Survey crews, utility inspectors and rescue teams need to take instruments and supplies to places that a vehicle cannot reach. They drive to the site in a van, often alone, and want to be flying within minutes. They need a heavy-lift folding hexacopter drone, electrically driven, with a steerable camera for the pilot.

The maker is a small specialist metalworking firm that sells through dealers. Dealers do the repairs on a bench with hand tools, and they stock 44.4 V chargers. The firm cannot work carbon laminate, and its deburring drum takes nothing longer than 300 mm.

The machine is loaded and unloaded by hand, set down on rough ground, and flown in light rain. The failure of one motor or of one battery must end in a controlled landing.

| Need | Target or limit |
|---|---|
| Payload | 9 kg, on the users' mounting pattern: four M4 on 100 × 174 mm |
| Take-off mass, loaded | under 25 kg (legal class limit) |
| Hover with full payload | 10 min on 80% of the charge |
| Width in flight, over everything | 2,500 mm |
| Folded, for the van | within a circle of 1,200 mm, 700 mm high |
| Unfolding and folding | one person, no tools, no loose parts |
| Hard landing | twice the take-off weight on one corner, nothing bent |
| Push by a hand on anything that stands out | 20 N, no damage, no contact with a rotor |
| Weather | light rain, air up to 40 °C |
| Repair | a motor changed without soldering |
| Volume | 150 a year |

# The design

## What 25 kg leaves

With 9 kg of payload, everything else must weigh under 16 kg. Each rotor hovers at 25 / 6 = 4.2 kg. If one motor dies, the opposite one must idle for balance, and four rotors carry 6.3 kg each. I set full thrust at 82 N (8.4 kg) a rotor.

A hard landing puts 2 × 25 × 9.81 = 490 N on one corner.

## Rotor size and the place of the fold

Hover takes 1.5 N·m at 2,600 rpm: 6 × 1.5 × 272 = 2.45 kW at the shafts, about 3 kW from the batteries.

| Option | Result | Verdict |
|---|---|---|
| 600 mm rotors, motors 640 from centre | power rises as 710/600 to 3.55 kW: 9.6 min | too short |
| 710 mm rotors, motors 750 from centre | 11 min, 2,210 mm over tips | chosen |
| 800 mm rotors, motors 840 from centre | 2,480 mm; 0.15 kg more arm tube alone | eats the mass margin |
| Hinge at the hub's edge, 180 out | 1,238 mm at the same 112° | too wide |
| Hinge at mid-arm, 375 out | 1,033 mm at 112° | chosen |

Neighbouring tips clear each other by 40 mm. All arms fold the same way, so each pod lies outside the next hinge.

## Holding the arm

Two 2 mm plates, 36 mm apart, make the hub. Each arm sits in two clamps 58 mm apart. Full thrust loads them with 82 × 592 / 58 = 0.84 kN at the inner one and 0.92 kN at the outer.

At the outer clamp's edge the 30 × 1.2 tube sees 82 × 586 / 752 mm³ = 64 MPa, plus the clamp's squeeze. Beyond the hinge a 1 mm wall is enough: 82 × 325 / 639 = 42 MPa, where 6061-T6 yields at 276 and has a fatigue strength of about 95. M3 screw tips clock each tube at both ends, so the rotors stay level.

## A joint that cannot be left half shut unseen

A threaded collar needs several turns on each of six arms and can be left half done unseen. I choose a hook latch opposite a vertical pivot bolt.

Thrust puts 82 × 0.375 = 31 N·m on the joint. About the flange's top edge, 19 mm above the hook's middle, that is 1.6 kN, shared by hook and pivot. The hook's 5° cam draws the flanges together and holds by friction. A spring shuts it, and a safety pin on a lanyard enters only under a closed lever.

Folded arms stay put by friction: the pivot nut's 2 kN on phenolic washers gives about 4 N·m, against an estimated 3.3 N·m with the craft on its side. That takes a friction of 0.27, to be tested wet; at 0.2 the arm drops, and larger washers are needed.

## Rotor and pod

| | Needed | Given |
|---|---|---|
| Hover torque | 1.5 N·m | 3 N·m rated, 38 A |
| Full thrust, 3,700 rpm | 3 N·m | 3 N·m rated, 4 N·m peak at 50 A |
| Voltage at full thrust | 35 V | 44.4 V nominal; low packs under load still to be measured |

An outrunner of 120 rpm/V does this directly, so there is no gearbox to wear. Two 6900 bearings carry the shaft. Torque goes from the bell through four screws into the blade seat, not through the shaft.

A blade of about 54 g, centred 157 mm out, pulls 0.054 × 0.157 × 387² = 1.3 kN. A steel sleeve carries it between seat and cover. Blades fold 104° either way.

The speed controller lies in the pod, its back on a heat pad against the mount. Six-bar cages shield the outboard side of the spinning bell and take the knocks when the craft is folded.

## Power with one pack gone

One large battery would be a single point of failure. Two 44.4 V, 8 Ah packs, which suit the dealers' chargers, run in parallel. Hover takes 3,000 / 44.4 = 68 A, and either pack gives 90 A.

The packs are 82 mm thick, so they cannot go between the hub plates. They sit on shelves outside the legs, where they change without touching the payload.

Each arm has a 60 A fuse on the distribution board. Its two supply leads and one signal lead run inside the tubes with 40 mm of slack; a full fold takes 30. A braided sleeve guards them at the hinge.

## Standing on one corner

Legs and skids are 14 × 1.5 tube in 7075, which bends at about 80 N·m. From the end of its fitting to its tip the skid sees 490 × 0.144 = 71 N·m. A load at that tip also levers the skid over its two legs and puts 490 × 329 / 168 = 960 N on the nearer one. Alone, that leg would see 960 × 0.177 = 170 N·m at its socket. The cross-tubes share this, but even a leg held firmly at its brace sees 960 × 0.085 = 82 N·m just below it, so the legs are the weak spot. Two of the cross-tubes also carry the payload tray.

Before release the legs must become 20 × 1.5 tube, which bends at 80 × 375 / 167 = 180 N·m, only just over the 170; that adds 0.15 kg, and larger fittings about as much again. Their sockets and the lower plate have to be worked out for the same load, and one skid tip proved under 490 N.

On rough ground the cases clear by 218 mm; the tipping slope has to be worked out.

## Pieces and processes

| Pieces | Material | Process and what it asks |
|---|---|---|
| Hub plates, tray | 6061 | laser; too long for the drum, so a router breaks the edges |
| Arm and cross tubes | 6061 | sawn; all but the rear rail drilled; over 300 mm, deburred by hand |
| Legs, skids | 7075 | sawn, deburred by hand; legs drilled |
| Hinge halves | 7075 | milled, for the thin lugs |
| Clamps, motor mounts, leg sockets, blade seats | 6061 | milled; pocket corners as round as the cutter |
| Latch hooks | stainless 420 | milled, hardened, pivot bore ground |
| Bells, stator carriers | 6061 | turned; bearing seats in one chucking |
| Shafts, sleeves | stainless 303 | turned |
| Blades, tube tees | PA6-GF30 | moulded |
| Cages | PA6 | moulded; bars lean 3° |
| Canopy | ASA | vacuum-formed; 3° draft |
| Battery shelves | 5052 | laser, bent |
| Boards; controller deck | FR4; phenolic laminate | board line, then varnished with contacts and heat faces masked; routed |

Stators, magnet rings, bearings, packs, connectors, fuses, radio, flight controller and camera gimbal are bought.

## Building and mending it

Motors go into pods, pods onto tubes, and hinges join the tubes. Arms drop into the open hub, and the upper plate closes it. Gear, tray, propellers and packs follow.

To change a motor, a dealer removes cage, cover and controller, then four screws, and moves the propeller to the new motor. The three phase leads unplug.

## Check against the brief

| Target | Verdict |
|---|---|
| 9 kg under 25 kg | Missed: 15.8 + 9 = 24.8 kg, but about 0.5 kg of leads comes on top. Payload is about 8.7 kg until that is saved, and 8.4 with the thicker legs and their fittings. None can be sold for 9 kg until about 0.6 kg has come off the root clamps, hinge halves and motor mounts, with their strength worked out again and a craft weighed with all its leads in; if it can't be found, would 8.4 kg do for the buyer? |
| Payload pattern | Met: four holes on 100 × 174 |
| 10 min hover | To be tested: 568 Wh gives 11 min at 3 kW, but 7 at a pessimistic 4.6 kW; over 3.4 kW, larger packs are needed |
| Motor failure | To be tested: lift suffices (6.3 of 8.4 kg); but four rotors cannot turn the craft without tilting it, so a landing mode that gives up heading must be worked out before release |
| Battery failure | To be tested: 68 of 90 A, but 104 A at 4.6 kW, which a pack must be shown to hold through a landing; if a pack fails in a full-thrust burst, the other sees up to 192 A until the cap acts, and that must be before its protection board trips |
| 2,500 mm in flight | Met: 2,210 |
| Folded size | Met: 1,033 mm at 112°, 1,001 at the 115° stop; 593 high |
| No tools, no loose parts | Met: thumb latches, tethered pins; the minutes one person takes are still to be timed |
| Hard landing | Missed with the load at a skid's tip: the skid holds, but the leg beside it goes past its 80 N·m |
| 20 N push | To be tested: the nylon cages give several millimetres of their 11 mm gap, and need thicker bars if they touch; mast and antennas must be tried too |
| Rain, 40 °C | To be tested: the pods are drained and the boards varnished, but no craft has yet flown in rain or at 40 °C |
| Motor change | Met: the phase leads unplug; spare motors must come with plugs fitted |
| 150 a year | Not shown: some 80 milled pieces a craft make 12,000 a year, whose machine hours must be worked out; moulds are needed for blades, cages, tees, cases and canopy |

Full thrust on all six rotors draws about 6 × 32 = 192 A, over the packs' 180 A continuous, so it is for bursts only. With one pack gone, a draw over the other's 140 A peak may make its protection board cut all six motors. So when either current sensor falls to zero in flight, the flight controller must cap thrust at 120 A (not in the design yet), which is still above the 104 A of the pessimistic hover.

None of the changes called for above is in the model yet: it still has the 14 × 1.5 legs with their present fittings, sockets and lower plate, and the root clamps, hinge halves and motor mounts before any weight is taken off.

design.py (build123d, millimetres) builds the pieces and their assembly, and ends with product, the parts list, where each made piece names the folder of its shop programs. Its other words: bodies: what moves as one, the first standing still; joins: how the copies of a body hold; joints: a tree, each at 0 in the pose drawn; after: joints that move first; holds_by: the pair that keeps a setting, or hand, or load; loose: taken away before the rest moves; stops: copies that meet at the end of a range; springs: their two ends; cables: drawn only; order: each copy with the way it comes from, and how far; show: about six seconds of the product at work; in_place: wound, tied or threaded where it sits; carries: the load of its use; yearly: how many are made in a year; spec: the ratings, loads, sizes and flows of such a product; drives: what moves each axis; tools: tool points with their payload; balances: it walks, flies, swims or balances. Part 1 of 3:

FILE: design.py
"""Heavy-lift folding hexacopter. +X is the nose; the skid pads stand on z = 0."""
import functools
import math

from build123d import *


# ---- Layout
ARM_Z = 477
ARM_ANGLES = [30 + 60 * k for k in range(6)]
GAP_ANGLES = [60 * k for k in range(6)]
HINGE_R, MOTOR_R = 375, 750
PROP_ANGLES = [5, 137, 23, 120, 55, 46]
TUBE_D, INNER_WALL, OUTER_WALL = 30, 1.2, 1
LOCATOR_HOLE = 3.1  # the tips of M3 screws clock each tube at both its ends
TUBE_START = 92
BOND = 0.1  # glue line round a drawn tube
SOCKET_D, SOCKET_DEPTH = TUBE_D + 2 * BOND, 45
CLEAR = {3: 3.4, 4: 4.5, 5: 5.5}
SPLIT = 0.5  # each half of a clamp ends this short of the tube's axis

# ---- Hub
HUB_FLATS, HUB_CORNER, HUB_GAP = 336, 12, 36
PLATE_T = 2
FLOOR_Z, ROOF_Z = ARM_Z - HUB_GAP / 2, ARM_Z + HUB_GAP / 2
BELLY_Z, TOP_Z = FLOOR_Z - PLATE_T, ROOF_Z + PLATE_T
NOSE_X, NOSE_W = 268, 120
ROOT_RADII, ROOT_W, ROOT_L, PLATE_SCREW_Y = (100, 158), 62, 12, 27
ROOT_BOLT_Y, ROOT_BOLT_Z, ROOT_COUNTERBORE = 19.5, 9, 7.5  # M4, tightened to 1 N m
ROOT_WAIST, ROOT_EAR = 47, 8.5
PILLARS = [(p.position.X, p.position.Y) for p in PolarLocations(75, 6)] + [(255, 46), (255, -46)]
ARM_WINDOW, GAP_WINDOW = (70, 30), (118, 44)  # radius, diameter
ROOT_WINDOW = (42, 44)  # over each arm, between its clamps
HATCH_FLATS, KEY_HOLE = 112, 4.5  # the distribution board comes out through the hatch
AERIAL_AT, EAR_W = (118, -150), 24
POST_R, POST_L, POST_W, POST_H, POST_SCREW_Z = 159, 12, 10, 20, 14
CANOPY_T, CANOPY_DRAFT, CANOPY_SKIRT, CANOPY_ROUND, CANOPY_GAP, CANOPY_WASHER = 1.2, 3, 36, 8, 0.5, 1
POST_FACE, POST_THREAD = HUB_FLATS / 2 - CANOPY_T - POST_R, 7.5
CANOPY_ROOF = [(157, 49), (90, 58)]  # half width across flats, height
MAST_X, MAST_D, MAST_L, MAST_WAY = 205, 12, 80, 8
FOOT_D, FOOT_T, FOOT_BOSS, FOOT_H, FOOT_BOLT_R, FOOT_FLOOR = 32, 5, 16, 20, 12, 2
GNSS_D, GNSS_Z = 74, 566
BUTTON_X, BUTTON_D = 245, 12
CAMERA_X, CAMERA_Z, CAMERA_D, CAMERA_BOLTS, CAMERA_BASE_H, CAMERA_WAY = 220, 377, 52, 44, 16, 12

# ---- Electronics
BOARD_T, SPACER_H = 1.6, 10
PDB_FLATS, PDB_SOCKET_R = 104, 38
PDB_PLUS_D, PDB_MINUS_D, PDB_MINUS_R = 7, 5, 19  # both plus leads end in the middle, each minus lead on its own side
PDB_HOLES = [(p.position.X, p.position.Y) for p in PolarLocations(48, 6) if abs(p.position.Y) > 1]
PDB_TAP = (44, 0)
FUSE_SIZE, FUSE_R = (12, 8, 6), 27  # one for each arm, between the battery leads and its socket
PDB_Z = FLOOR_Z + SPACER_H
DECK_L, DECK_W, DECK_T, DECK_RISE, STUD_L = 80, 94, 1.5, 35, 6
DECK_Z = PDB_Z + BOARD_T + DECK_RISE
FC_SIZE, FC_PAD, UNIT_SIZE, UNIT_X = (72, 46, 18), 3, (50, 36, 14), 109
INLET_AT, INLET_ANGLE, INLET_SIZE, INLET_BOLTS = (153, 25), 60, (30, 42, 18), 35
QS8_W, QS8_H, QS8_L, QS8_PITCH = 32, 14, 26, 16  # QS8
PACK_LEAD, LANE = 7, 8  # the leads of 10 mm2 pass either side of the standoffs
SENSOR_R, SENSOR_SIZE, SENSOR_HOLES = 88, (12, 20, 18), [(0, 7), (0, -7)]
XT60_W, XT60_H, XT60_L, XT60_PITCH, PLUG_GRIP, PLUG_TIGHT = 15.6, 8.2, 17, 7.2, 8, 0.04  # XT60
BULLET_D, BULLET_L, BULLET_CUP, BULLET_SOCKET_D, BULLET_HOLE = 3.5, 7, (4, 5), 4.5, 4.6  # 3.5 mm bullet plugs
ESC_D, ESC_Z, ESC_BOLT_R = 62, 9, 26.5
ESC_FEED, ESC_SIGNAL, ESC_LAMP, ESC_PHASES = (-24, 5), (-15, 0), (-16.5, -10), [(26, y) for y in (-7, 0, 7)]

# ---- Folding hinge, about the middle of its split
FOLD = 115
HINGE_L, HINGE_H, HINGE_SIDE, HINGE_CORNER = 50, 38, 18, 5
INNER_D, OUTER_D, FLANGE_T, RIB_W, WIRE_WAY = 37, 34, 8, 8, 24
HINGE_SCREWS = (23, 43)
PIVOT_Y, PIVOT_D, KNUCKLE_R, KNUCKLE_H, THRUST_T, HEEL = -23.5, 5, 5, 22, 0.5, 7
PIVOT_REACH, KNUCKLE_FLAT = -PIVOT_Y - HINGE_SIDE, 4.4
PIVOT_SHANK, PIVOT_L, PIVOT_THREAD = PIVOT_D - 0.03, 45, 8
FORK_GAP = KNUCKLE_H + 2 * THRUST_T + 0.03  # the pivot's nut, at 3 N m, closes the fork on its friction washers
LATCH_Y, HOOK_X, CATCH_X, LATCH_PIN, EAR_R = 24, -13, 4, 4, 4.5
PIN_SHANK, PIN_GROOVE, E_CLIP_T = LATCH_PIN - 0.02, 3.2, 0.6  # slip fit, E-clip DIN 6799
HOOK_W, EARS_GAP, EARS_W = 12, 12.4, 22
HOOK_BORE, SEAT_CORNER = LATCH_PIN + 0.02, 0.5  # the bore is ground after hardening
CAM_OFFSET, CAM_ARC, CAM_SPARE, CAM_FLOOR = 1.5, (-7, 12), 7, 17.2  # a wedge of 5 degrees; the hook has 7 degrees to spare for wear
ARCH_R, ARCH_T, HOOK_NOSE, HOOK_HEEL = 5, 3.5, (14.5, 29.5), 8
LEVER_KNEE, LEVER_L, LEVER_T, LATCH_OPEN = (-32, 26.3), 15, 5, 22
SAFETY_AT, SAFETY_EAR_R, SAFETY_D, SAFETY_L = (-31, 23.5), 4, LATCH_PIN - 0.1, 25  # a pin under the lever locks it
SPRING_X, SPRING_Y, SPRING_D, SPRING_WIRE, SPRING_L, SPRING_FREE, SPRING_SEAT = -24, 16.5, 6.5, 0.7, 12.5, 17, 7.5
CHEEK_END = SAFETY_AT[0] - SAFETY_EAR_R

# ---- Motor pod, about the rotor's axis at the height of the tube
POD_D, POD_BOTTOM, POD_TOP, POD_BLEND = 80, -14, 17.5, 25
NECK_D, NECK_W, NECK_X, NECK_END, TUBE_END = 34, 35, -50, -97, -52
LUG_X, LUG_L, LUG_W, LUG_H, LUG_BOLTS = -81, 24, 50, 15, (12, 42)  # four M3, tightened to 0.5 N m
LOCATOR_X, KEEL_Z, KEEL_W = -74, -17.5, 6
POCKET_D, POCKET_TOP, POCKET_CORNER, LOBE_W, LOBE_ANGLES, COVER_BOLT_R = 76, 14.5, 4.5, 8, (56, 124, 236, 304), 36
NECK_WAY, NECK_BORE, GROMMET_T = 20, TUBE_D + 0.1, 1.5  # the XT60 plug passes the neck
ARM_LEADS = [(3.6, -2.5, 4), (-3.6, -2.5, 4), (0, 2, 2.5)]  # plus, minus and signal in the pod's grommet: y, z, diameter
PHASE_WAY, PHASE_LEAD = 5.6, 3.6
LAND_X, LAND_W, LAND_Z, HEAT_PAD, HEAD_ROOM = 16.5, 12, ESC_Z + 0.8, (12, 36, 1), 6.5  # the transistors give their heat to a land in the pocket
COVER_T, COVER_THREAD, ESC_THREAD = 1, 8.5, 5.5
DRAIN_D = 2
LAMP_X, LAMP_SIZE, LAMP_BOLT_Y = -40.5, (18, 50, 8), 13.5
BEARING_D, BEARING_W, SHAFT_D = 22, 6, 10  # bearing 6900
CARRIER_Z, CARRIER_D, CARRIER_T, CARRIER_BOLT_R, CARRIER_TUBE, CARRIER_LIP = 16.5, 40, 5, 16.5, 27, 19.5
CARRIER_BOLTS = [(p.position.X, p.position.Y) for p in PolarLocations(CARRIER_BOLT_R, 4, 45)]
BEARING_SPAN, SHAFT_THREAD, BELL_NOSE = 24, 9, 13
CARRIER_BORE, JOURNAL_D = BEARING_D + 0.03, SHAFT_D - 0.02  # the outer rings are set with retaining compound; the shaft slides out with the bell
BELL_SEAT_D = SHAFT_D + 0.03  # press fit
SPACER_D, SPACER_BORE, SPACER_L = BEARING_D - 0.1, 19, BEARING_SPAN - 2 * BEARING_W - 0.1
SHAFT_SPACER, SHAFT_SHORT, END_WASHER_T = (10.2, 13), 0.2, 1.6  # the shaft ends short, so that its screw clamps the inner rings and their spacer
STATOR_Z, STATOR_D, STATOR_H, STATOR_SLOTS, MAGNETS = 25, 71, 15, 24, 28
RING_Z, RING_BORE = 19.5, 76.4
BELL_Z, BELL_RIM, BELL_TOP, BELL_VENTS = 43.5, 46, 48.5, (26.5, 19)
BOSS_D, BOSS_H = 14, 2  # the propeller's centring boss
CAGE_BARS, CAGE_TOP, CAGE_T, CAGE_BAR_W = (-70, -42, -14, 14, 42, 70), 39, 3, (4.5, 3)
CAGE_R = (52, 55)  # foot and top: the bars lean 3 degrees, at which the mould shuts between them
CAGE_SEAT, CAGE_HUB_R = POD_BOTTOM - COVER_T, 17
CAGE_BOTTOM = CAGE_SEAT - 3.5

# ---- Propeller
BLADE_PIVOT, ROOT_R, ROOT_T, SHANK_L, SLEEVE_D, SLEEVE_BORE = 25, 11, 6, 16, 8, 5.2
SEAT_T, SEAT_END, SEAT_TAPER, BLOCK, BLOCK_R, SEAT_BOLTS, CLAMP_T = 8.5, 21, 80, (22, 28), 4, (13, 18), 3
WASHER_T, PAD_T, PAD_FREE, PAD_D = 0.5, 1.25, 1.5, 20  # the pads are squeezed by a sixth
SEAT_TOP = BELL_TOP + SEAT_T
BLADE_GAP = ROOT_T + 2 * (WASHER_T + PAD_T)
BLADE_Z = SEAT_TOP + BLADE_GAP / 2
# from the pivot, chord, share of it ahead of the axis, pitch angle, thickness, thickness at the edges
BLADE_ROWS = [(SHANK_L, 22, 0.5, 0, 6, 6), (28, 24, 0.48, 4, 5.5, 3.4), (45, 34, 0.42, 13, 5, 1.5), (70, 50, 0.37, 18, 4.7, 0.9),
              (100, 58, 0.35, 17.5, 4.5, 0.8), (140, 56, 0.35, 14.5, 4.1, 0.8), (190, 48, 0.35, 12, 3.5, 0.8), (240, 39, 0.35, 10, 2.8, 0.8),
              (285, 30, 0.35, 8.5, 2.2, 0.8), (315, 22, 0.33, 8, 1.8, 0.8), (330, 13, 0.25, 7.5, 1.4, 0.8)]
AEROFOIL = [(0, 0), (0.04, 0.42), (0.14, 0.8), (0.32, 1), (0.55, 0.86), (0.8, 0.46), (1, 0)]  # share of the chord, share of the thickness
BLADE_CAMBER = 0.033
BLOCK_CORNER = (BLOCK[0] / 2 - BLOCK_R - BLADE_PIVOT, BLOCK[1] / 2 - BLOCK_R)
BLADE_FOLD = round(math.degrees(math.atan2(BLOCK_CORNER[1], BLOCK_CORNER[0]) - math.asin((ROOT_R + BLOCK_R) / math.hypot(*BLOCK_CORNER))), 1)

# ---- Landing gear; "up the leg" is measured from the skid's axis
GEAR_D, GEAR_WALL = 14, 1.5
LEG_X, LEG_LEAN, SKID_Y, SKID_L = 84, 24, 308, 490
FOAM_D, FOAM_WALL, FOAM_L = 33, 9.75, 143
SKID_Z = FOAM_D / 2
SIN, COS = math.sin(math.radians(LEG_LEAN)), math.cos(math.radians(LEG_LEAN))
BRACE_UP, RAIL_UP, TIE_UP, SHELF_UP, SHELF_CLAMPS = 227, 260, 360, 312, (327, 395)
LEG_UP = round((BELLY_Z - SKID_Z) / COS, 2)
LEG_TOP_Y = round(SKID_Y - LEG_UP * SIN, 2)
LEG_START, LEG_L, LEG_BOLT, LEG_BORE = 7.2, 463, 20, 14.2
LEG_SOCKET_W, LEG_SOCKET_L, LEG_FLANGE, LEG_FLANGE_T, LEG_SCREWS, LEG_THREAD = 19, 46, (-23, 27), 8, (-18, 22), 12
TEE_WALL, TEE_BRANCH, TEE_BOLT, TEE_BOSS, TEE_PAD, TEE_GRIP, TEE_PILOT = 2.75, 30, 13, 7.5, 4.5, 9, 2.3
PEG_AT, PEG_D, GEAR_HOLE = 20, 3.8, 4.2  # a peg in each half of a tee locks its branch tube, and a second sets a slanted tee on its leg
TEE_RUN, SLANT_RUN, SLANT = (-17, 17), (-14, 24), 90 - LEG_LEAN
TIE_L, FRONT_RAIL_L = (2 * round(SKID_Y - up * SIN - 11.5) for up in (TIE_UP, RAIL_UP))
BRACE_L, REAR_RAIL_L, REAR_RAIL_X = 153, 456, -29
BRACE_Y, BRACE_Z, RAIL_Z = SKID_Y - BRACE_UP * SIN, SKID_Z + BRACE_UP * COS, SKID_Z + RAIL_UP * COS
CROSS_RISE = round(RAIL_Z - BRACE_Z, 2)
CLIP_W, CLIP_L, CLIP_PAD, CLIP_BOLT, CLIP_END, SLIT = 20, 10, 16, 13, 18.5, 1.5
CLIP_BORE, CLIP_LEAD_IN = GEAR_D + 0.1, 0.4  # slides on drawn tube until it is pinched
SPOT_D, SPOT_DEPTH = 7.5, 1.5  # sunk head, so that the bolt passes the locknut's ring
BATTERY, SHELF_T, SHELF_BEND, SHELF_LIP, STRAP_X, STRAP_W, STRAP_T = (150, 82, 82), 1.5, 2, 14, 42, 20, 1.2
HANDLE_SPAN, HANDLE_GRIP, HANDLE_RISE, HANDLE_Z = 120, 70, 22, 55
TRAY_X, TRAY_W, TRAY_T = (-40, 95), 352, 1.5
CASE_YS, CASE_X, CASE, CASE_T, CASE_EAR, CASE_EAR_T = (-130.5, -43.5, 43.5, 130.5), 26.5, (82, 62, 52), 1.5, 36.5, 2.5
CASE_DRAIN_X, LOAD_BOLTS = -25, (100, 174)  # the payload is bolted to four M4 holes beside the rails
TRAY_Z = RAIL_Z + CLIP_PAD
TRAY_CLIPS = [(x, y) for x in (LEG_X, REAR_RAIL_X) for y in CASE_YS]

UP = (Align.CENTER, Align.CENTER, Align.MIN)
DOWN = (Align.CENTER, Align.CENTER, Align.MAX)


def polar(r, angle):
    return r * math.cos(math.radians(angle)), r * math.sin(math.radians(angle))


def turned(point, angle):
    return polar(math.hypot(*point), math.degrees(math.atan2(point[1], point[0])) + angle)


def beside(point, r, angle):
    return point[0] + polar(r, angle)[0], point[1] + polar(r, angle)[1]


def near(vertices, *points, within=1.5):
    """The corners of a sketch that lie at these points."""
    return [v for v in vertices if any(math.dist((v.X, v.Y), p) < within for p in points)]


# ---------------------------------------------------------------- Hub
def hub_outline(ears):
    with BuildSketch() as outline:
        RegularPolygon(HUB_FLATS / 2, 12, major_radius=False, rotation=15)
        Rectangle(NOSE_X, NOSE_W, align=(Align.MIN, Align.CENTER))
        fillet(outline.vertices(), HUB_CORNER)
        if ears:
            for turn in (0, 180):
                x, y = turned(AERIAL_AT, turn)
                dx, dy = polar(20, turn - 60)
                with Locations((x - dx, y - dy)):
                    SlotCenterToCenter(40, EAR_W, rotation=-60)
                with Locations((x, y)):
                    Circle(3.25, mode=Mode.SUBTRACT)
        with Locations([turned((r, s * PLATE_SCREW_Y), a) for a in ARM_ANGLES for r in ROOT_RADII for s in (1, -1)]):
            Circle(CLEAR[4] / 2, mode=Mode.SUBTRACT)
        with Locations(PILLARS):
            Circle(CLEAR[3] / 2, mode=Mode.SUBTRACT)
    return outline.sketch


def make_lower_plate():
    with BuildPart() as plate:
        extrude(hub_outline(ears=False), PLATE_T)
        with Locations([(x, s * (LEG_TOP_Y + y)) for x in (LEG_X, -LEG_X) for s in (1, -1) for y in LEG_SCREWS]):
            Hole(CLEAR[4] / 2)
        with Locations(PDB_HOLES + [polar(ROOT_RADII[0], a) for a in ARM_ANGLES]):
            Hole(CLEAR[3] / 2)
        with Locations((CAMERA_X, 0)):
            Hole(CAMERA_WAY / 2)  # camera cable
            with GridLocations(CAMERA_BOLTS, CAMERA_BOLTS, 2, 2):
                Hole(CLEAR[3] / 2)
    return plate.part


def make_upper_plate():
    with BuildPart() as plate:
        extrude(hub_outline(ears=True), PLATE_T)
        with BuildSketch() as hatch:
            RegularPolygon(HATCH_FLATS / 2, 6, major_radius=False)
            with PolarLocations(ARM_WINDOW[0], 6, ARM_ANGLES[0]):
                Circle(ARM_WINDOW[1] / 2)
            fillet([v for v in hatch.vertices() if math.hypot(v.X, v.Y) < ARM_WINDOW[0]], 3)
            with PolarLocations(sum(ROOT_RADII) / 2, 6, ARM_ANGLES[0]):
                RectangleRounded(*ROOT_WINDOW, 8)
        extrude(amount=PLATE_T, mode=Mode.SUBTRACT)
        # a hexagon key reaches the root bolts and the gimbal's screws through these
        with Locations([turned((r, s * ROOT_BOLT_Y), a) for a in ARM_ANGLES for r in ROOT_RADII for s in (1, -1)]):
            Hole(KEY_HOLE / 2)
        with Locations((CAMERA_X, 0)), GridLocations(CAMERA_BOLTS, CAMERA_BOLTS, 2, 2):
            Hole(KEY_HOLE / 2)
        with Locations([polar(GAP_WINDOW[0], a) for a in GAP_ANGLES if a % 180]):
            Hole(GAP_WINDOW[1] / 2)
        inlets = [turned((INLET_AT[0] - 5, INLET_AT[1] + s * INLET_BOLTS / 2), INLET_ANGLE + a) for a in (0, 180) for s in (1, -1)]
        sensors = [turned((SENSOR_R, LANE + y), INLET_ANGLE + a) for a in (0, 180) for _, y in SENSOR_HOLES]
        with Locations(inlets + sensors + [polar(POST_R, a) for a in GAP_ANGLES]):
            Hole(CLEAR[3] / 2)
        with Locations((MAST_X, 0)):
            Hole(MAST_WAY / 2)
            with PolarLocations(FOOT_BOLT_R, 3):
                Hole(CLEAR[3] / 2)
        with Locations((BUTTON_X, 0)):
            Hole(BUTTON_D / 2)
    return plate.part


def root_half(bolt_d):
    """Half of an arm's clamp, with two M4 holes for the plate that it lies on."""
    with BuildPart() as half:
        with BuildSketch(Plane.YZ) as outline:
            with Locations((0, -HUB_GAP / 2)):
                Rectangle(ROOT_WAIST, HUB_GAP / 2 - SPLIT, align=(Align.CENTER, Align.MIN))
                Rectangle(ROOT_W, ROOT_EAR, align=(Align.CENTER, Align.MIN))
            fillet(near(outline.vertices(), *[(s * ROOT_WAIST / 2, ROOT_EAR - HUB_GAP / 2) for s in (1, -1)]), 5.5)
            Circle(TUBE_D / 2, mode=Mode.SUBTRACT)
        extrude(amount=ROOT_L / 2, both=True)
        with GridLocations(0, 2 * ROOT_BOLT_Y, 1, 2):
            Hole(bolt_d / 2)
        with GridLocations(0, 2 * PLATE_SCREW_Y, 1, 2):
            Hole(2)
    return half.part


def make_root_saddle():
    half = root_half(4)
    with BuildPart() as saddle:
        add(half)
        Hole(1.5)  # the arm's locating screw
    return saddle.part


def make_root_clamp():
    half = root_half(CLEAR[4])
    with BuildPart() as clamp:
        add(half)
        with Locations((0, 0, -ROOT_BOLT_Z)), GridLocations(0, 2 * ROOT_BOLT_Y, 1, 2):
            Cylinder(ROOT_COUNTERBORE / 2, HUB_GAP, align=DOWN, mode=Mode.SUBTRACT)
    return clamp.part


def canopy_body(inset, below=0):
    """The lid's faceted solid, inset from its outside and run on below its rim."""
    slope = math.tan(math.radians(CANOPY_DRAFT))
    rows = [(HUB_FLATS / 2 + below * slope - inset, -below), (HUB_FLATS / 2 - CANOPY_SKIRT * slope - inset, CANOPY_SKIRT - 0.35 * inset),
            (CANOPY_ROOF[0][0] - 0.55 * inset, CANOPY_ROOF[0][1] - 0.93 * inset), (CANOPY_ROOF[1][0], CANOPY_ROOF[1][1] - inset)]
    with BuildPart() as body:
        for half, z in rows:
            with BuildSketch(Plane.XY.offset(z)) as row:
                RegularPolygon(half, 12, major_radius=False, rotation=15)
                fillet(row.vertices(), 2 * CANOPY_ROUND - inset)
        loft(ruled=True)
        creases = [e for e in body.edges() if e.bounding_box().size.Z < 0.01 and 1 < e.center().Z < CANOPY_ROOF[0][1] + 1]
        fillet(creases, CANOPY_ROUND - inset)
    return body.part


# The canopy's screws stand square to its drafted skirt: z points outward, from the skirt's inner face.
SKIRT = Pos(HUB_FLATS / 2 - CANOPY_T - POST_SCREW_Z * math.tan(math.radians(CANOPY_DRAFT)), 0, POST_SCREW_Z) * Rot(0, 90 - CANOPY_DRAFT, 0)


def make_canopy():
    outside, inside = canopy_body(0, -CANOPY_GAP), canopy_body(CANOPY_T, 1)
    with BuildPart() as lid:
        add(outside)
        add(inside, mode=Mode.SUBTRACT)
        with Locations([Rot(0, 0, a) * SKIRT for a in GAP_ANGLES]):
            Cylinder(CLEAR[3] / 2, 10, mode=Mode.SUBTRACT)
    return lid.part


def make_canopy_post():
    with BuildPart() as post:
        with BuildSketch(Plane.XZ):
            Polygon((POST_FACE - POST_L, 0), (POST_FACE, 0), (POST_FACE - POST_H * math.tan(math.radians(CANOPY_DRAFT)), POST_H), (POST_FACE - POST_L, POST_H), align=None)
        extrude(amount=POST_W / 2, both=True)
        Cylinder(1.5, POST_THREAD, align=UP, mode=Mode.SUBTRACT)
        Cylinder(1.25, POST_THREAD + 2, align=UP, mode=Mode.SUBTRACT)
        with Locations(Pos(-POST_R, 0, 0) * SKIRT):
            Cylinder(1.5, 30, mode=Mode.SUBTRACT)
    return post.part


def make_controller_deck():
    with BuildPart() as deck:
        with BuildSketch():
            RectangleRounded(DECK_L, DECK_W, 6)
            with Locations(PDB_HOLES):
                Circle(CLEAR[3] / 2, mode=Mode.SUBTRACT)
        extrude(amount=DECK_T)
    return deck.part


def make_distribution_board():
    with BuildPart() as board:
        with BuildSketch():
            RegularPolygon(PDB_FLATS / 2, 6, major_radius=False)
            with Locations(PDB_HOLES):
                Circle(1.6, mode=Mode.SUBTRACT)
            Circle(PDB_PLUS_D / 2, mode=Mode.SUBTRACT)  # battery leads
            with PolarLocations(PDB_MINUS_R, 2, INLET_ANGLE):
                Circle(PDB_MINUS_D / 2, mode=Mode.SUBTRACT)
            with PolarLocations(PDB_SOCKET_R, 6, ARM_ANGLES[0]), GridLocations(0, XT60_PITCH, 1, 2):
                Circle(1.35, mode=Mode.SUBTRACT)  # the sockets' pins
        extrude(amount=BOARD_T)
    return board.part


def tube(d, wall, length, holes=()):
    """A length of tube along Z, with holes (along the tube, angle) for locating screws."""
    with BuildPart() as stock:
        with BuildSketch():
            Circle(d / 2)
            Circle(d / 2 - wall, mode=Mode.SUBTRACT)
        extrude(amount=length)
        for z, angle in holes:
            with Locations(Pos(0, 0, z) * Rot(0, 0, angle)):
                Cylinder(LOCATOR_HOLE / 2, 2 * d, rotation=(0, 90, 0), align=UP, mode=Mode.SUBTRACT)
    return stock.part


def make_mast():
    return tube(MAST_D, 1, MAST_L)


def make_mast_foot():
    with BuildPart() as foot:
        Cylinder(FOOT_D / 2, FOOT_T, align=UP)
        Cylinder(FOOT_BOSS / 2, FOOT_H, align=UP)
        with Locations((0, 0, FOOT_H)):
            CounterBoreHole(MAST_WAY / 2, MAST_D / 2 + BOND, FOOT_H - FOOT_FLOOR)
        with PolarLocations(FOOT_BOLT_R, 3):
            Hole(CLEAR[3] / 2)
    return foot.part


# ---------------------------------------------------------------- Arm
SOCKET_FLOOR = HINGE_L - SOCKET_DEPTH
INNER_L, OUTER_L = HINGE_R - SOCKET_FLOOR - TUBE_START, MOTOR_R + TUBE_END - GROMMET_T - HINGE_R - SOCKET_FLOOR
INNER_HOLES = [(INNER_L + SOCKET_FLOOR - x, 0) for x in HINGE_SCREWS] + [(ROOT_RADII[0] - TUBE_START, 90)]
OUTER_HOLES = [(x - SOCKET_FLOOR, 0) for x in HINGE_SCREWS] + [(MOTOR_R + LOCATOR_X - HINGE_R - SOCKET_FLOOR, 90)]


def make_inner_tube():
    return tube(TUBE_D, INNER_WALL, INNER_L, INNER_HOLES)


def make_outer_tube():
    return tube(TUBE_D, OUTER_WALL, OUTER_L, OUTER_HOLES)


def flange_outline(all_corners):
    with BuildSketch(Plane.YZ) as flange:
        with Locations((-HINGE_SIDE, 0)):
            Rectangle(HINGE_SIDE + HINGE_H / 2, HINGE_H, align=(Align.MIN, Align.CENTER))
        fillet(flange.vertices() if all_corners else flange.vertices().group_by(Axis.X)[-1], HINGE_CORNER)
    return flange.sketch


def socket_features(way):
    """The tube's socket with its lead-in, the cable way and the two M3 locating screws."""
    with BuildPart() as room:
        with BuildSketch():
            Polygon((0, 0), (way * (HINGE_L + 1), 0), (way * (HINGE_L + 1), SOCKET_D / 2 + 0.4), (way * HINGE_L, SOCKET_D / 2 + 0.4), (way * (HINGE_L - 0.4), SOCKET_D / 2),
                    (way * SOCKET_FLOOR, SOCKET_D / 2), (way * SOCKET_FLOOR, WIRE_WAY / 2), (way, WIRE_WAY / 2), (0, WIRE_WAY / 2 + 1), align=None)
        revolve(axis=Axis.X)
        with Locations([(way * x, 0, 0) for x in HINGE_SCREWS]):
            Cylinder(1.5, HINGE_H / 2, rotation=(90, 0, 0), align=UP)
    return room.part


def make_inner_hinge():
    flange, room, top = flange_outline(False), socket_features(-1), HINGE_H / 2
    with BuildPart() as half:
        extrude(flange, -FLANGE_T)
        with BuildSketch(Plane.YZ):
            Circle(INNER_D / 2)
            with Locations((-HINGE_SIDE, 0)):
                Rectangle(5, HINGE_H, align=(Align.MAX, Align.CENTER), mode=Mode.SUBTRACT)
        extrude(amount=-HINGE_L)
        # block and cheeks for the hook's pin and the safety pin
        with BuildSketch(Plane.YZ) as block:
            Circle(INNER_D / 2 - 0.05)
            Rectangle(top, EARS_W, align=(Align.MIN, Align.CENTER))
            Rectangle(HINGE_H, EARS_W, align=(Align.MIN, Align.CENTER))
            fillet(near(block.vertices(), (14.6, EARS_W / 2), (14.6, -EARS_W / 2)), 6.5)
            with Locations((top, 0)):
                Rectangle(HINGE_H, HINGE_H, align=(Align.MIN, Align.CENTER), mode=Mode.SUBTRACT)
            Rectangle(HINGE_H, HINGE_H, align=(Align.MAX, Align.CENTER), mode=Mode.SUBTRACT)
        extrude(amount=CHEEK_END)
        with BuildSketch(Plane.XY.offset(EARS_GAP / 2), Plane.XY.offset(-EARS_W / 2)):
            with Locations((HOOK_X, LATCH_Y)):
                Circle(EAR_R)
            with Locations(SAFETY_AT):
                Circle(SAFETY_EAR_R)
            Polygon((HOOK_X + EAR_R, top - 1), (HOOK_X + EAR_R, LATCH_Y), (HOOK_X, LATCH_Y + EAR_R), beside(SAFETY_AT, SAFETY_EAR_R, 90),
                    (CHEEK_END, SAFETY_AT[1]), (CHEEK_END, top - 1), align=None)
        extrude(amount=(EARS_W - EARS_GAP) / 2)
        # the two outer knuckles
        with BuildSketch(Plane.XY.offset(FORK_GAP / 2), Plane.XY.offset(-top)):
            with Locations((0, PIVOT_Y)):
                Circle(KNUCKLE_R)
                Polygon((0, PIVOT_REACH), (-FLANGE_T, PIVOT_REACH), (-FLANGE_T, 1.2), polar(KNUCKLE_R, 224), (0, 0), align=None)
                Polygon((0, KNUCKLE_FLAT), (KNUCKLE_R, KNUCKLE_FLAT), (0, 2 * KNUCKLE_R), align=None, mode=Mode.SUBTRACT)
        extrude(amount=top - FORK_GAP / 2)
        add(room, mode=Mode.SUBTRACT)
        with Locations((0, PIVOT_Y)):
            Hole(PIVOT_D / 2)
        with Locations((HOOK_X, LATCH_Y), SAFETY_AT):
            Hole(LATCH_PIN / 2)
        with Locations((SPRING_X, SPRING_Y, 0)):
            Cylinder(SPRING_SEAT / 2, 3, rotation=(-90, 0, 0), align=UP, mode=Mode.SUBTRACT)
    return half.part


def make_outer_hinge():
    flange, room, top = flange_outline(True), socket_features(1), HINGE_H / 2
    with BuildPart() as half:
        extrude(flange, FLANGE_T)
        with BuildSketch(Plane.YZ):
            Circle(OUTER_D / 2)
            Rectangle(HINGE_SIDE, RIB_W, align=(Align.MAX, Align.CENTER))
            Polygon((-HINGE_SIDE, RIB_W / 2), (-HINGE_SIDE, -RIB_W / 2), polar(OUTER_D / 2 - 0.01, 218), polar(OUTER_D / 2 - 0.01, 142), align=None)
        extrude(amount=HINGE_L)
        # ears for the catch pin
        with BuildSketch(Plane.XY.offset(EARS_GAP / 2), Plane.XY.offset(-EARS_W / 2)):
            with Locations((CATCH_X, LATCH_Y)):
                Circle(FLANGE_T / 2)
                Rectangle(FLANGE_T, LATCH_Y - top + 4, align=(Align.CENTER, Align.MAX))
        extrude(amount=(EARS_W - EARS_GAP) / 2)
        with Locations((0, CAM_FLOOR, 0)):
            Box(FLANGE_T, top, EARS_GAP, align=(Align.MIN, Align.MIN, Align.CENTER), mode=Mode.SUBTRACT)
        # middle knuckle; its heel lies flat on the inner half when the arm is folded
        with BuildSketch():
            with Locations((0, PIVOT_Y)):
                Circle(KNUCKLE_R)
                heel = [turned(p, FOLD) for p in (polar(KNUCKLE_R, 68), (-0.5, PIVOT_REACH), (-HEEL, PIVOT_REACH))]
                Polygon((0, PIVOT_REACH), (0, 0), *heel, (3.4, -4.5), (FLANGE_T, 1.2), (FLANGE_T, PIVOT_REACH), align=None)
                Polygon((0, KNUCKLE_FLAT), (0, 2 * KNUCKLE_R), (-KNUCKLE_R, KNUCKLE_FLAT), align=None, mode=Mode.SUBTRACT)
        extrude(amount=KNUCKLE_H / 2, both=True)
        add(room, mode=Mode.SUBTRACT)
        with Locations((0, PIVOT_Y)):
            Hole(PIVOT_D / 2)
        with Locations((CATCH_X, LATCH_Y)):
            Hole(LATCH_PIN / 2)
    return half.part


def make_latch_hook():
    """The cam behind the catch pin has its centre beside the pivot: closing, it draws the flanges together, and locks itself. The nose is the ramp that lifts it.

    The heel ends its spare travel; pressed right down, the lever lies flat on the inner half.
    """
    pivot, cam, top = (HOOK_X, LATCH_Y), (HOOK_X, LATCH_Y - CAM_OFFSET), LEVER_KNEE[1] + LEVER_T
    reach, out = math.dist(cam, (CATCH_X, LATCH_Y)) + PIN_SHANK / 2, ARCH_R + ARCH_T
    toe, crown, tip = beside(cam, reach, CAM_ARC[0]), beside(cam, reach - ARCH_R, CAM_ARC[1]), beside(LEVER_KNEE, LEVER_L, 180 - LATCH_OPEN)
    heel = beside(beside(pivot, LATCH_Y - HINGE_H / 2, CAM_SPARE - 90), HOOK_HEEL, CAM_SPARE)
    throat, notch, bend = (HOOK_X - EAR_R, LEVER_KNEE[1]), beside(crown, out, 155), (LEVER_KNEE[0], top)
    with BuildPart() as hook:
        with BuildSketch() as side:
            with BuildLine():
                Polyline(beside(crown, out, 75), beside(HOOK_NOSE, 1.4, 90), HOOK_NOSE, beside(toe, 0.8, 0), toe)
                CenterArc(cam, reach, CAM_ARC[0], CAM_ARC[1] - CAM_ARC[0])
                CenterArc(crown, ARCH_R, CAM_ARC[1], 180 - CAM_ARC[1])
                Polyline(beside(crown, ARCH_R, 180), heel, beside(pivot, EAR_R, 270))
                CenterArc(pivot, EAR_R, 270, -90)
                Polyline(beside(pivot, EAR_R, 180), throat, LEVER_KNEE, tip, beside(tip, LEVER_T / 2, 90 - LATCH_OPEN), bend, (SPRING_X + LEVER_T, top), notch)
                CenterArc(crown, out, 155, -80)
            make_face()
            fillet(near(side.vertices(), throat, notch, within=0.1), 2.2)
            fillet(near(side.vertices(), bend, within=0.1), 20)
            with Locations(pivot):
                Circle(HOOK_BORE / 2, mode=Mode.SUBTRACT)
        extrude(amount=HOOK_W / 2, both=True)
        with Locations((SPRING_X, SPRING_Y + SPRING_L, 0)):
            Cylinder(SPRING_SEAT / 2, 5, rotation=(90, 0, 0), align=UP, mode=Mode.SUBTRACT)
        fillet([e for e in hook.edges().filter_by(GeomType.CIRCLE) if math.dist(e.arc_center, (SPRING_X, SPRING_Y + SPRING_L, 0)) < 0.01], SEAT_CORNER)
    return hook.part


def make_latch_spring():
    return tube(SPRING_D, SPRING_WIRE, SPRING_L)


# ---------------------------------------------------------------- Motor pod
def neck_section():
    """The keel is the seat of the locating screw's head."""
    with BuildSketch(Plane.YZ) as section:
        Circle(NECK_D / 2)
        Rectangle(LUG_W, LUG_H)
        fillet([v for v in section.vertices() if abs(v.X) < NECK_D / 2 and 1 < abs(v.Y) < LUG_H], 5.5)
        Polygon((-KEEL_W / 2, KEEL_Z), (KEEL_W / 2, KEEL_Z), polar(NECK_D / 2 - 0.01, 298), polar(NECK_D / 2 - 0.01, 242), align=None)
    return section.sketch


def neck_plan():
    with BuildSketch() as plan:
        with Locations((NECK_END - 2, 0)):
            Rectangle(NECK_X - NECK_END + 2, NECK_W, align=(Align.MIN, Align.CENTER))
        with Locations((LUG_X, 0)):
            RectangleRounded(LUG_L, LUG_W + 2, 4)
        fillet(near(plan.vertices(), *[(LUG_X + a * LUG_L / 2, b * NECK_W / 2) for a in (1, -1) for b in (1, -1)], within=0.1), 3.5)
    return plan.sketch


def pod_outline():
    with BuildSketch() as outline:
        Circle(POD_D / 2)
        Rectangle(-NECK_X, NECK_W, align=(Align.MAX, Align.CENTER))
        fillet([v for v in outline.vertices() if NECK_X + 1 < v.X < 0], POD_BLEND)
    return outline.sketch


def pod_pocket(screw_r, land=False):
    """The speed controller's room, with a lobe round each screw; its corners are as round as the cutter."""
    with BuildSketch() as pocket:
        Circle(POCKET_D / 2)
        for angle in LOBE_ANGLES:
            with Locations(polar(screw_r + 10, angle)):
                SlotCenterToCenter(20, LOBE_W, rotation=angle, mode=Mode.SUBTRACT)
        if land:
            with Locations((LAND_X, 0)):
                Rectangle(LAND_W, POD_D, mode=Mode.SUBTRACT)
        offset(amount=-POCKET_CORNER)
        offset(amount=POCKET_CORNER)
    return pocket.sketch


def make_motor_mount():
    section, plan, outline = neck_section(), neck_plan(), pod_outline()
    wide, deep, deepest = pod_pocket(COVER_BOLT_R), pod_pocket(ESC_BOLT_R), pod_pocket(ESC_BOLT_R, land=True)
    with BuildPart() as mount:
        extrude(Pos(NECK_END, 0, 0) * section, NECK_X - NECK_END)
        extrude(plan, NECK_D, both=True, mode=Mode.INTERSECT)
        with Locations((NECK_END, 0, -SPLIT)):
            Box(LUG_L + 2 * (LUG_X - LUG_L / 2 - NECK_END), 2 * LUG_W, NECK_D, align=(Align.MIN, Align.CENTER, Align.MIN), mode=Mode.SUBTRACT)
        extrude(Pos(0, 0, POD_BOTTOM) * outline, POD_TOP - POD_BOTTOM)
        extrude(Pos(0, 0, POD_BOTTOM) * wide, ESC_Z - POD_BOTTOM, mode=Mode.SUBTRACT)
        extrude(Pos(0, 0, ESC_Z) * deep, LAND_Z - ESC_Z, mode=Mode.SUBTRACT)
        extrude(Pos(0, 0, LAND_Z) * deepest, POCKET_TOP - LAND_Z, mode=Mode.SUBTRACT)
        with Locations([(*p, POCKET_TOP) for p in CARRIER_BOLTS]):
            Cylinder(HEAD_ROOM / 2, POCKET_TOP - ESC_Z, align=DOWN, mode=Mode.SUBTRACT)
        with Locations((NECK_END, 0, 0)):
            Cylinder(NECK_BORE / 2, TUBE_END - NECK_END, rotation=(0, 90, 0), align=UP, mode=Mode.SUBTRACT)
        with Locations((TUBE_END, 0, 0)):
            Cylinder(NECK_WAY / 2, 22, rotation=(0, 90, 0), align=UP, mode=Mode.SUBTRACT)
        with Locations((0, 0, CARRIER_Z)):
            Cylinder(CARRIER_D / 2 + 0.05, 2, align=UP, mode=Mode.SUBTRACT)
        Hole(CARRIER_LIP / 2)
        with Locations(CARRIER_BOLTS):
            Hole(CLEAR[3] / 2)
        with Locations(ESC_PHASES):
            Hole(PHASE_WAY / 2)
        with Locations((LUG_X, 0)), GridLocations(*LUG_BOLTS, 2, 2):
            Hole(1.5)
        with Locations((LOCATOR_X, 0)):
            Hole(1.5)
        with Locations([(*polar(COVER_BOLT_R, a), POD_BOTTOM) for a in LOBE_ANGLES] + [(LAMP_X, s * LAMP_BOLT_Y, POD_BOTTOM) for s in (1, -1)]):
            Cylinder(1.5, COVER_THREAD, align=UP, mode=Mode.SUBTRACT)
            Cylinder(1.25, COVER_THREAD + 2, align=UP, mode=Mode.SUBTRACT)
        with Locations([(*polar(ESC_BOLT_R, a), ESC_Z) for a in LOBE_ANGLES]):
            Cylinder(1.5, ESC_THREAD, align=UP, mode=Mode.SUBTRACT)
            Cylinder(1.25, ESC_THREAD + 1, align=UP, mode=Mode.SUBTRACT)
    return mount.part


def make_mount_cap():
    section = neck_section()
    with BuildPart() as cap:
        extrude(section, LUG_L / 2, both=True)
        split(bisect_by=Plane.XY.offset(SPLIT))
        Cylinder(TUBE_D / 2, LUG_L, rotation=(0, 90, 0), mode=Mode.SUBTRACT)
        with GridLocations(*LUG_BOLTS, 2, 2):
            Hole(CLEAR[3] / 2)
    return cap.part


def make_pod_cover():
    with BuildPart() as cover:
        with BuildSketch():
            Circle(POD_D / 2)
            with Locations((LAMP_X + LAMP_SIZE[0] / 2 + 0.3, 0)):
                Rectangle(20, POD_D, align=(Align.MAX, Align.CENTER), mode=Mode.SUBTRACT)
            with Locations([polar(COVER_BOLT_R, a) for a in LOBE_ANGLES]):
                Circle(CLEAR[3] / 2, mode=Mode.SUBTRACT)
            Circle(DRAIN_D / 2, mode=Mode.SUBTRACT)
        extrude(amount=COVER_T)
    return cover.part


def make_speed_controller():
    with BuildPart() as board:
        with BuildSketch():
            Circle(ESC_D / 2)
            with Locations([polar(ESC_BOLT_R, a) for a in LOBE_ANGLES]):
                Circle(1.6, mode=Mode.SUBTRACT)
            with Locations((ESC_FEED[0], 0)), GridLocations(0, 2 * ESC_FEED[1], 1, 2):
                Circle(1.9, mode=Mode.SUBTRACT)  # supply leads
            with Locations(ESC_PHASES):
                Circle(BULLET_HOLE / 2, mode=Mode.SUBTRACT)  # phase sockets
        extrude(amount=BOARD_T)
    return board.part


def revolved(*points):
    with BuildSketch(Plane.XZ) as profile:
        Polygon(*points, align=None)
    return profile.sketch


def make_stator_carrier():
    seat, step, tube_r = CARRIER_BORE / 2, STATOR_Z - CARRIER_Z, CARRIER_TUBE / 2
    profile = revolved((seat + 0.3, 0), (CARRIER_D / 2, 0), (CARRIER_D / 2, CARRIER_T), (tube_r + 1, CARRIER_T), (tube_r + 1, step), (tube_r, step), (tube_r, BEARING_SPAN + 0.5),
                       (tube_r - 0.5, BEARING_SPAN + 1), (CARRIER_LIP / 2, BEARING_SPAN + 1), (CARRIER_LIP / 2, BEARING_SPAN), (seat, BEARING_SPAN), (seat, 0.3))
    with BuildPart() as carrier:
        revolve(profile, Axis.Z)
        with Locations(CARRIER_BOLTS):
            Hole(1.5)
    return carrier.part


def make_bearing_spacer():
    return make_ring(SPACER_BORE, SPACER_D, SPACER_L)


def make_shaft_spacer():
    return make_ring(*SHAFT_SPACER, SPACER_L)


def make_motor_bell():
    nose, bore, spigot = CARRIER_Z + BEARING_SPAN, SHAFT_D / 2, RING_BORE / 2 - 0.03
    profile = revolved((bore, nose), (BELL_NOSE / 2, nose), (BELL_NOSE / 2, BELL_Z), (spigot - 0.4, BELL_Z), (spigot, BELL_Z + 0.4), (spigot, BELL_RIM), (POD_D / 2, BELL_RIM),
                       (POD_D / 2, BELL_TOP - 1.5), (POD_D / 2 - 1.5, BELL_TOP), (bore + 0.3, BELL_TOP), (bore, BELL_TOP - 0.3))
    with BuildPart() as bell:
        revolve(profile, Axis.Z)
        with PolarLocations(BELL_VENTS[0], 6, 30):
            Hole(BELL_VENTS[1] / 2, 2 * BELL_TOP)
        with GridLocations(*SEAT_BOLTS, 2, 2):
            Hole(1.5, 2 * BELL_TOP)
    return bell.part


JOURNAL_L = SPACER_L + 2 * BEARING_W - SHAFT_SHORT
SHAFT_L = JOURNAL_L + BELL_TOP - CARRIER_Z - BEARING_SPAN


def make_motor_shaft():
    """Slides into the bearings, with a washer and an M4 screw behind them. It carries no torque: that goes from the bell to the blade seat."""
    r, seat = JOURNAL_D / 2, BELL_SEAT_D / 2
    profile = revolved((0, SHAFT_THREAD + 3), (1.65, SHAFT_THREAD + 3), (1.65, SHAFT_THREAD), (2, SHAFT_THREAD), (2, 0), (r - 0.4, 0), (r, 0.4), (r, JOURNAL_L), (seat, JOURNAL_L + 0.5),
                       (seat, SHAFT_L), (BOSS_D / 2, SHAFT_L), (BOSS_D / 2, SHAFT_L + BOSS_H - 0.4), (BOSS_D / 2 - 0.4, SHAFT_L + BOSS_H), (0, SHAFT_L + BOSS_H))
    with BuildPart() as shaft:
        revolve(profile, Axis.Z)
    return shaft.part


def cage_cone():
    """The cone on which the cage's bars lie."""
    with BuildPart() as cone:
        with Locations((0, 0, CAGE_BOTTOM)):
            Cone(*CAGE_R, CAGE_TOP - CAGE_BOTTOM, align=UP)
    return cone.part


def make_cage_guard():
    (low, high), (wide, slim), end, cone = CAGE_R, CAGE_BAR_W, CAGE_BARS[-1], cage_cone()
    with BuildPart() as cage:
        with BuildSketch(Plane.XY.offset(CAGE_BOTTOM)):
            with BuildLine():
                CenterArc((0, 0), low - 1, -end, 2 * end)
            trace(line_width=CAGE_T + 1)
            with BuildLine():
                CenterArc((0, 0), COVER_BOLT_R, -end, 2 * end)
            trace(line_width=CAGE_T)
            with BuildLine():
                CenterArc((0, 0), CAGE_HUB_R, -end, 2 * end)
            trace(line_width=CAGE_T)
            for angle in CAGE_BARS:
                with Locations(polar(35.5, angle)):
                    Rectangle(40, CAGE_T, rotation=angle)
            with Locations([polar(COVER_BOLT_R, a) for a in (LOBE_ANGLES[0], LOBE_ANGLES[-1])]):
                Circle(4)
                Circle(CLEAR[3] / 2, mode=Mode.SUBTRACT)
        extrude(amount=CAGE_SEAT - CAGE_BOTTOM)
        for angle in CAGE_BARS:
            for z, r, w in ((CAGE_BOTTOM, low - 3.6, wide), (CAGE_TOP, high - 2.4, slim)):
                with BuildSketch(Plane.XY.offset(z)):
                    with Locations(polar(r + 3, angle)):
                        Rectangle(6, w, rotation=angle)
            loft()
        add(cone, mode=Mode.INTERSECT)
        with BuildSketch(Plane.XZ.rotated((0, 0, -end - 2))):
            inner = high - (high - low) * CAGE_T / (CAGE_TOP - CAGE_BOTTOM)
            Polygon((inner, CAGE_TOP - CAGE_T), (high + CAGE_T, CAGE_TOP - CAGE_T), (high + CAGE_T, CAGE_TOP), (high, CAGE_TOP), align=None)
        revolve(axis=Axis.Z, revolution_arc=2 * end + 4)
    return cage.part


# ---------------------------------------------------------------- Propeller
def make_blade_seat():
    with BuildPart() as seat:
        with BuildSketch():
            with GridLocations(2 * BLADE_PIVOT, 0, 2, 1):
                Circle(SEAT_END / 2)
            RectangleRounded(*BLOCK, BLOCK_R)
            flank = [beside((BLADE_PIVOT, 0), SEAT_END / 2, SEAT_TAPER), beside((BLOCK[0] / 2 - BLOCK_R, BLOCK[1] / 2 - BLOCK_R), BLOCK_R, SEAT_TAPER)]
            Polygon(*[(a * x, b * y) for a, b in ((1, 1), (-1, 1), (-1, -1), (1, -1)) for x, y in flank[::a * b]], align=None)
        extrude(amount=SEAT_T)
        with BuildSketch():
            RectangleRounded(*BLOCK, BLOCK_R)
        extrude(amount=SEAT_T + BLADE_GAP)
        Hole(BOSS_D / 2 + 0.025)
        with GridLocations(*SEAT_BOLTS, 2, 2):
            Hole(CLEAR[3] / 2)
        with GridLocations(2 * BLADE_PIVOT, 0, 2, 1):
            Hole(2.5)
    return seat.part


def make_blade_cover():
    with BuildPart() as cover:
        with BuildSketch():
            SlotCenterToCenter(2 * BLADE_PIVOT, SEAT_END)
            RectangleRounded(*BLOCK, BLOCK_R - 1)
            Circle(5, mode=Mode.SUBTRACT)
            with GridLocations(*SEAT_BOLTS, 2, 2):
                Circle(CLEAR[3] / 2, mode=Mode.SUBTRACT)
            with GridLocations(2 * BLADE_PIVOT, 0, 2, 1):
                Circle(CLEAR[5] / 2, mode=Mode.SUBTRACT)
        extrude(amount=CLAMP_T)
    return cover.part


def make_blade_sleeve():
    return make_ring(SLEEVE_BORE, SLEEVE_D, BLADE_GAP)


def blade_line(side, chord, ahead, pitch, thick, edge):
    """The upper skin (side 1), the lower (-1) or the mean line (0), from the leading edge at +Y."""
    slope, arch = math.tan(math.radians(pitch)), BLADE_CAMBER * chord * (1 - edge / thick)
    return [((ahead - s) * chord, (ahead - s) * chord * slope + arch * 4 * s * (1 - s) + side * edge / 2 + (0.35 + side / 2) * (thick - edge) * h) for s, h in AEROFOIL]


def aerofoil(x, *row):
    """A section of the anticlockwise blade; each edge has a small land."""
    skins = [blade_line(side, *row) for side in (1, -1)]
    with BuildSketch(Plane.YZ.offset(x)) as section:
        with BuildLine():
            Spline(*skins[0])
            Line(skins[0][-1], skins[1][-1])
            Spline(*skins[1][::-1])
            Line(skins[1][0], skins[0][0])
        make_face()
    return section.sketch


@functools.cache
def make_anticlockwise_blade():
    sections = [aerofoil(*row) for row in BLADE_ROWS]
    with BuildPart() as blade:
        loft(sections)
        with BuildSketch():
            Circle(ROOT_R)
            Rectangle(SHANK_L, 2 * ROOT_R, align=(Align.MIN, Align.CENTER))
            Circle(SLEEVE_D / 2 + 0.1, mode=Mode.SUBTRACT)
        extrude(amount=ROOT_T / 2, both=True)
    return blade.part


def make_clockwise_blade():
    return mirror(make_anticlockwise_blade(), Plane.XZ)

# ---------------------------------------------------------------- Landing gear
def make_leg_socket():
    """About the point where the leg's axis meets the lower plate."""
    half, leg = LEG_SOCKET_W / 2, Rot(LEG_LEAN, 0, 0)
    with BuildPart() as socket:
        with BuildSketch(Plane.YZ) as side:
            Rectangle(LEG_SOCKET_W, LEG_SOCKET_L, align=(Align.CENTER, Align.MAX), rotation=LEG_LEAN)
            Rectangle(100, 20, align=(Align.CENTER, Align.MIN), mode=Mode.SUBTRACT)
            with Locations((LEG_FLANGE[0], 0)):
                Rectangle(LEG_FLANGE[1] - LEG_FLANGE[0], LEG_FLANGE_T, align=(Align.MIN, Align.MAX))
            fillet([v for v in side.vertices() if abs(v.Y + LEG_FLANGE_T) < 0.01 and LEG_FLANGE[0] + 1 < v.X < LEG_FLANGE[1] - 1], 4.5)
        extrude(amount=half, both=True)
        with Locations(leg * Pos(0, 0, LEG_START + LEG_L - LEG_UP)):
            Cylinder(LEG_BORE / 2, LEG_SOCKET_L, align=DOWN, mode=Mode.SUBTRACT)
            with Locations((0, 0, -LEG_BOLT)):
                Cylinder(GEAR_HOLE / 2, 2 * LEG_SOCKET_W, rotation=(0, 90, 0), mode=Mode.SUBTRACT)
        with Locations([(0, y, 0) for y in LEG_SCREWS]):
            Cylinder(2, LEG_THREAD, align=DOWN, mode=Mode.SUBTRACT)
    return socket.part


def peg_holes(length, half_span, angle):
    """Cross holes (along the tube, angle) in a tube that lies between two legs."""
    return [(round(length / 2 + s * (half_span - PEG_AT), 1), angle) for s in (1, -1)]


LEG_HOLES = [(PEG_AT - LEG_START, 90), (RAIL_UP - LEG_START, 0), (TIE_UP - LEG_START, 0), (LEG_L - LEG_BOLT, 0)]
BRACE_HOLES = peg_holes(BRACE_L, LEG_X, 90)
TIE_HOLES, FRONT_RAIL_HOLES = peg_holes(TIE_L, SKID_Y - TIE_UP * SIN, 0), peg_holes(FRONT_RAIL_L, SKID_Y - RAIL_UP * SIN, 0)


def gear_tube(length, holes):
    stock = tube(GEAR_D, GEAR_WALL, length)
    with BuildPart() as drilled:
        add(stock)
        with Locations([Pos(0, 0, z) * Rot(0, 0, angle) for z, angle in holes]):
            Cylinder(GEAR_HOLE / 2, 2 * GEAR_D, rotation=(0, 90, 0), mode=Mode.SUBTRACT)
    return drilled.part


def make_leg():
    return gear_tube(LEG_L, LEG_HOLES)


def make_skid():
    return tube(GEAR_D, GEAR_WALL, SKID_L)


def make_brace():
    return gear_tube(BRACE_L, BRACE_HOLES)


def make_tie():
    return gear_tube(TIE_L, TIE_HOLES)


def make_front_rail():
    return gear_tube(FRONT_RAIL_L, FRONT_RAIL_HOLES)


def make_rear_rail():
    return tube(GEAR_D, GEAR_WALL, REAR_RAIL_L)


def make_skid_pad():
    return tube(FOAM_D, FOAM_WALL, FOAM_L)


def tee_bolts(angle):
    """The two screws lie in the corners between run and branch."""
    return [(TEE_BOLT / math.tan(math.radians(a / 2)), TEE_BOLT) for a in (angle, angle + 180)]


def tee_tubes(angle, run, r, past=0):
    """Run along X and branch at the angle, as solid rounds."""
    with BuildPart() as rounds:
        with Locations((run[0] - past, 0, 0)):
            Cylinder(r, run[1] - run[0] + 2 * past, rotation=(0, 90, 0), align=UP)
        with Locations(Rot(0, 0, angle)):
            Cylinder(r - 0.01, TEE_BRANCH + past, rotation=(0, 90, 0), align=UP)
    return rounds.part


def tee_half(angle, run, grips, pegs):
    """grips: for each of the two screws, whether it forms its thread in this half or passes through it. pegs: how far out along the branch."""
    outside, inside, bolts = tee_tubes(angle, run, GEAR_D / 2 + TEE_WALL), tee_tubes(angle, run, GEAR_D / 2 + 0.01, 2), tee_bolts(angle)
    with BuildPart() as half:
        add(outside)
        with BuildSketch():
            Polygon((run[0] + 0.5, 0), (run[1] - 0.5, 0), (bolts[0][0] + 2, TEE_BOLT + 2), polar(TEE_BRANCH - 1, angle), (bolts[1][0] - 2, TEE_BOLT + 2), align=None)
        extrude(amount=TEE_WALL)
        for bolt, grip in zip(bolts, grips):
            with Locations(bolt):
                Cone(TEE_BOSS / 2, TEE_BOSS / 2 - (0.25 if grip else 0.1), TEE_GRIP if grip else TEE_PAD, align=UP)
                Hole((TEE_PILOT if grip else 3.2) / 2)
        add(inside, mode=Mode.SUBTRACT)
        with Locations([(*polar(r, angle), GEAR_D / 2 - GEAR_WALL - 0.3) for r in pegs]):
            Cylinder(PEG_D / 2, 2 * GEAR_WALL, align=UP)
        split(bisect_by=Plane.XY.offset(SPLIT))
    return half.part


def make_tee_half():
    return tee_half(90, TEE_RUN, (False, True), [PEG_AT])


def make_right_slant_half():
    return tee_half(SLANT, SLANT_RUN, (False, False), [0, PEG_AT])


def make_left_slant_half():
    return mirror(tee_half(SLANT, SLANT_RUN, (True, True), [0, PEG_AT]), Plane.XZ)


def pinch_features(length):
    """A bore along Y with a lead-in at each end, slit downward, with its pinch bolt's hole along X."""
    with BuildPart() as room:
        Cylinder(CLIP_BORE / 2, 2 * CLIP_W, rotation=(90, 0, 0))
        with Locations([Pos(0, s * length / 2, 0) * Rot(-s * 90, 0, 0) for s in (1, -1)]):
            Cone(CLIP_BORE / 2 - 1, CLIP_BORE / 2 + CLIP_LEAD_IN, CLIP_LEAD_IN + 1, align=DOWN)
        Box(SLIT, 2 * CLIP_W, CLIP_END + 1, align=DOWN)
        with Locations((0, 0, -CLIP_BOLT)):
            Cylinder(CLEAR[4] / 2, 2 * CLIP_W, rotation=(0, 90, 0))
        with Locations((SPOT_DEPTH - CLIP_W / 2, 0, -CLIP_BOLT)):
            Cylinder(SPOT_D / 2, CLIP_W, rotation=(0, 90, 0), align=DOWN)
    return room.part


def make_tube_clamp():
    pinch = pinch_features(CLIP_L)
    with BuildPart() as clamp:
        with BuildSketch(Plane.XZ):
            with Locations((0, (CLIP_PAD - CLIP_END) / 2)):
                RectangleRounded(CLIP_W, CLIP_PAD + CLIP_END, 2)
        extrude(amount=CLIP_L / 2, both=True)
        add(pinch, mode=Mode.SUBTRACT)
        Cylinder(2, CLIP_PAD, align=UP, mode=Mode.SUBTRACT)
    return clamp.part


CROSS_LOW, CROSS_HIGH = Rot(0, 0, 90), Pos(0, 0, CROSS_RISE) * Rot(0, 180, 0)


def make_cross_block():
    pinch = pinch_features(CLIP_W)
    with BuildPart() as block:
        with Locations((0, 0, -CLIP_END)):
            Box(CLIP_W, CLIP_W, CROSS_RISE + 2 * CLIP_END, align=UP)
        with Locations(CROSS_LOW, CROSS_HIGH):
            add(pinch, mode=Mode.SUBTRACT)
    return block.part


# The shelf's room: the battery lies on it with SHELF_BEND to spare at each wall.
SHELF_DEPTH = BATTERY[1] + 2 * SHELF_BEND
SHELF_BACK_W, SHELF_BACK_H, SHELF_RELIEF, SHELF_WINDOW = 2 * LEG_X + 16, 140, 4, (110, 50)
BATTERY_PAD, PAD_PITCH = (BATTERY[0], 15, 1.5), 62  # a strip each side of the floor's window
FLOOR_WINDOW = (120, 46)
TAPE = (70, 10, SHELF_BEND)  # foam between the pack and the walls
PACK_TOP = SHELF_T + BATTERY_PAD[2] + BATTERY[2]


def shelf_wall(length, height):
    """A wall that is bent up at y = 0 from a floor on +Y; it runs along X."""
    with BuildPart() as wall:
        with BuildSketch(Plane.YZ):
            with Locations((0, SHELF_T + SHELF_BEND)):
                Circle(SHELF_T + SHELF_BEND)
                Circle(SHELF_BEND, mode=Mode.SUBTRACT)
                Rectangle(10, 10, align=(Align.MAX, Align.MAX), mode=Mode.INTERSECT)
            with Locations((-SHELF_BEND, SHELF_T + SHELF_BEND)):
                Rectangle(SHELF_T, height - SHELF_T - SHELF_BEND, align=(Align.MAX, Align.MIN))
        extrude(amount=length / 2, both=True)
    return wall.part


def shelf_back():
    """The back wall, with its height along Y: a window, two strap slots and the clamps' screw holes."""
    foot = SHELF_T + SHELF_BEND + SHELF_RELIEF
    with BuildSketch() as back:
        with Locations((0, foot)):
            RectangleRounded(SHELF_BACK_W, SHELF_BACK_H - foot, 5, align=(Align.CENTER, Align.MIN))
        with Locations([(x, up - SHELF_UP) for x in (LEG_X, -LEG_X) for up in SHELF_CLAMPS]):
            Circle(CLEAR[4] / 2, mode=Mode.SUBTRACT)
        with Locations((0, PACK_TOP / 2 + 2)):
            RectangleRounded(*SHELF_WINDOW, 10, mode=Mode.SUBTRACT)
        with Locations((0, PACK_TOP + 2)), GridLocations(2 * STRAP_X, 0, 2, 1):
            SlotCenterToCenter(STRAP_W + 1, 4, mode=Mode.SUBTRACT)
    return back.sketch
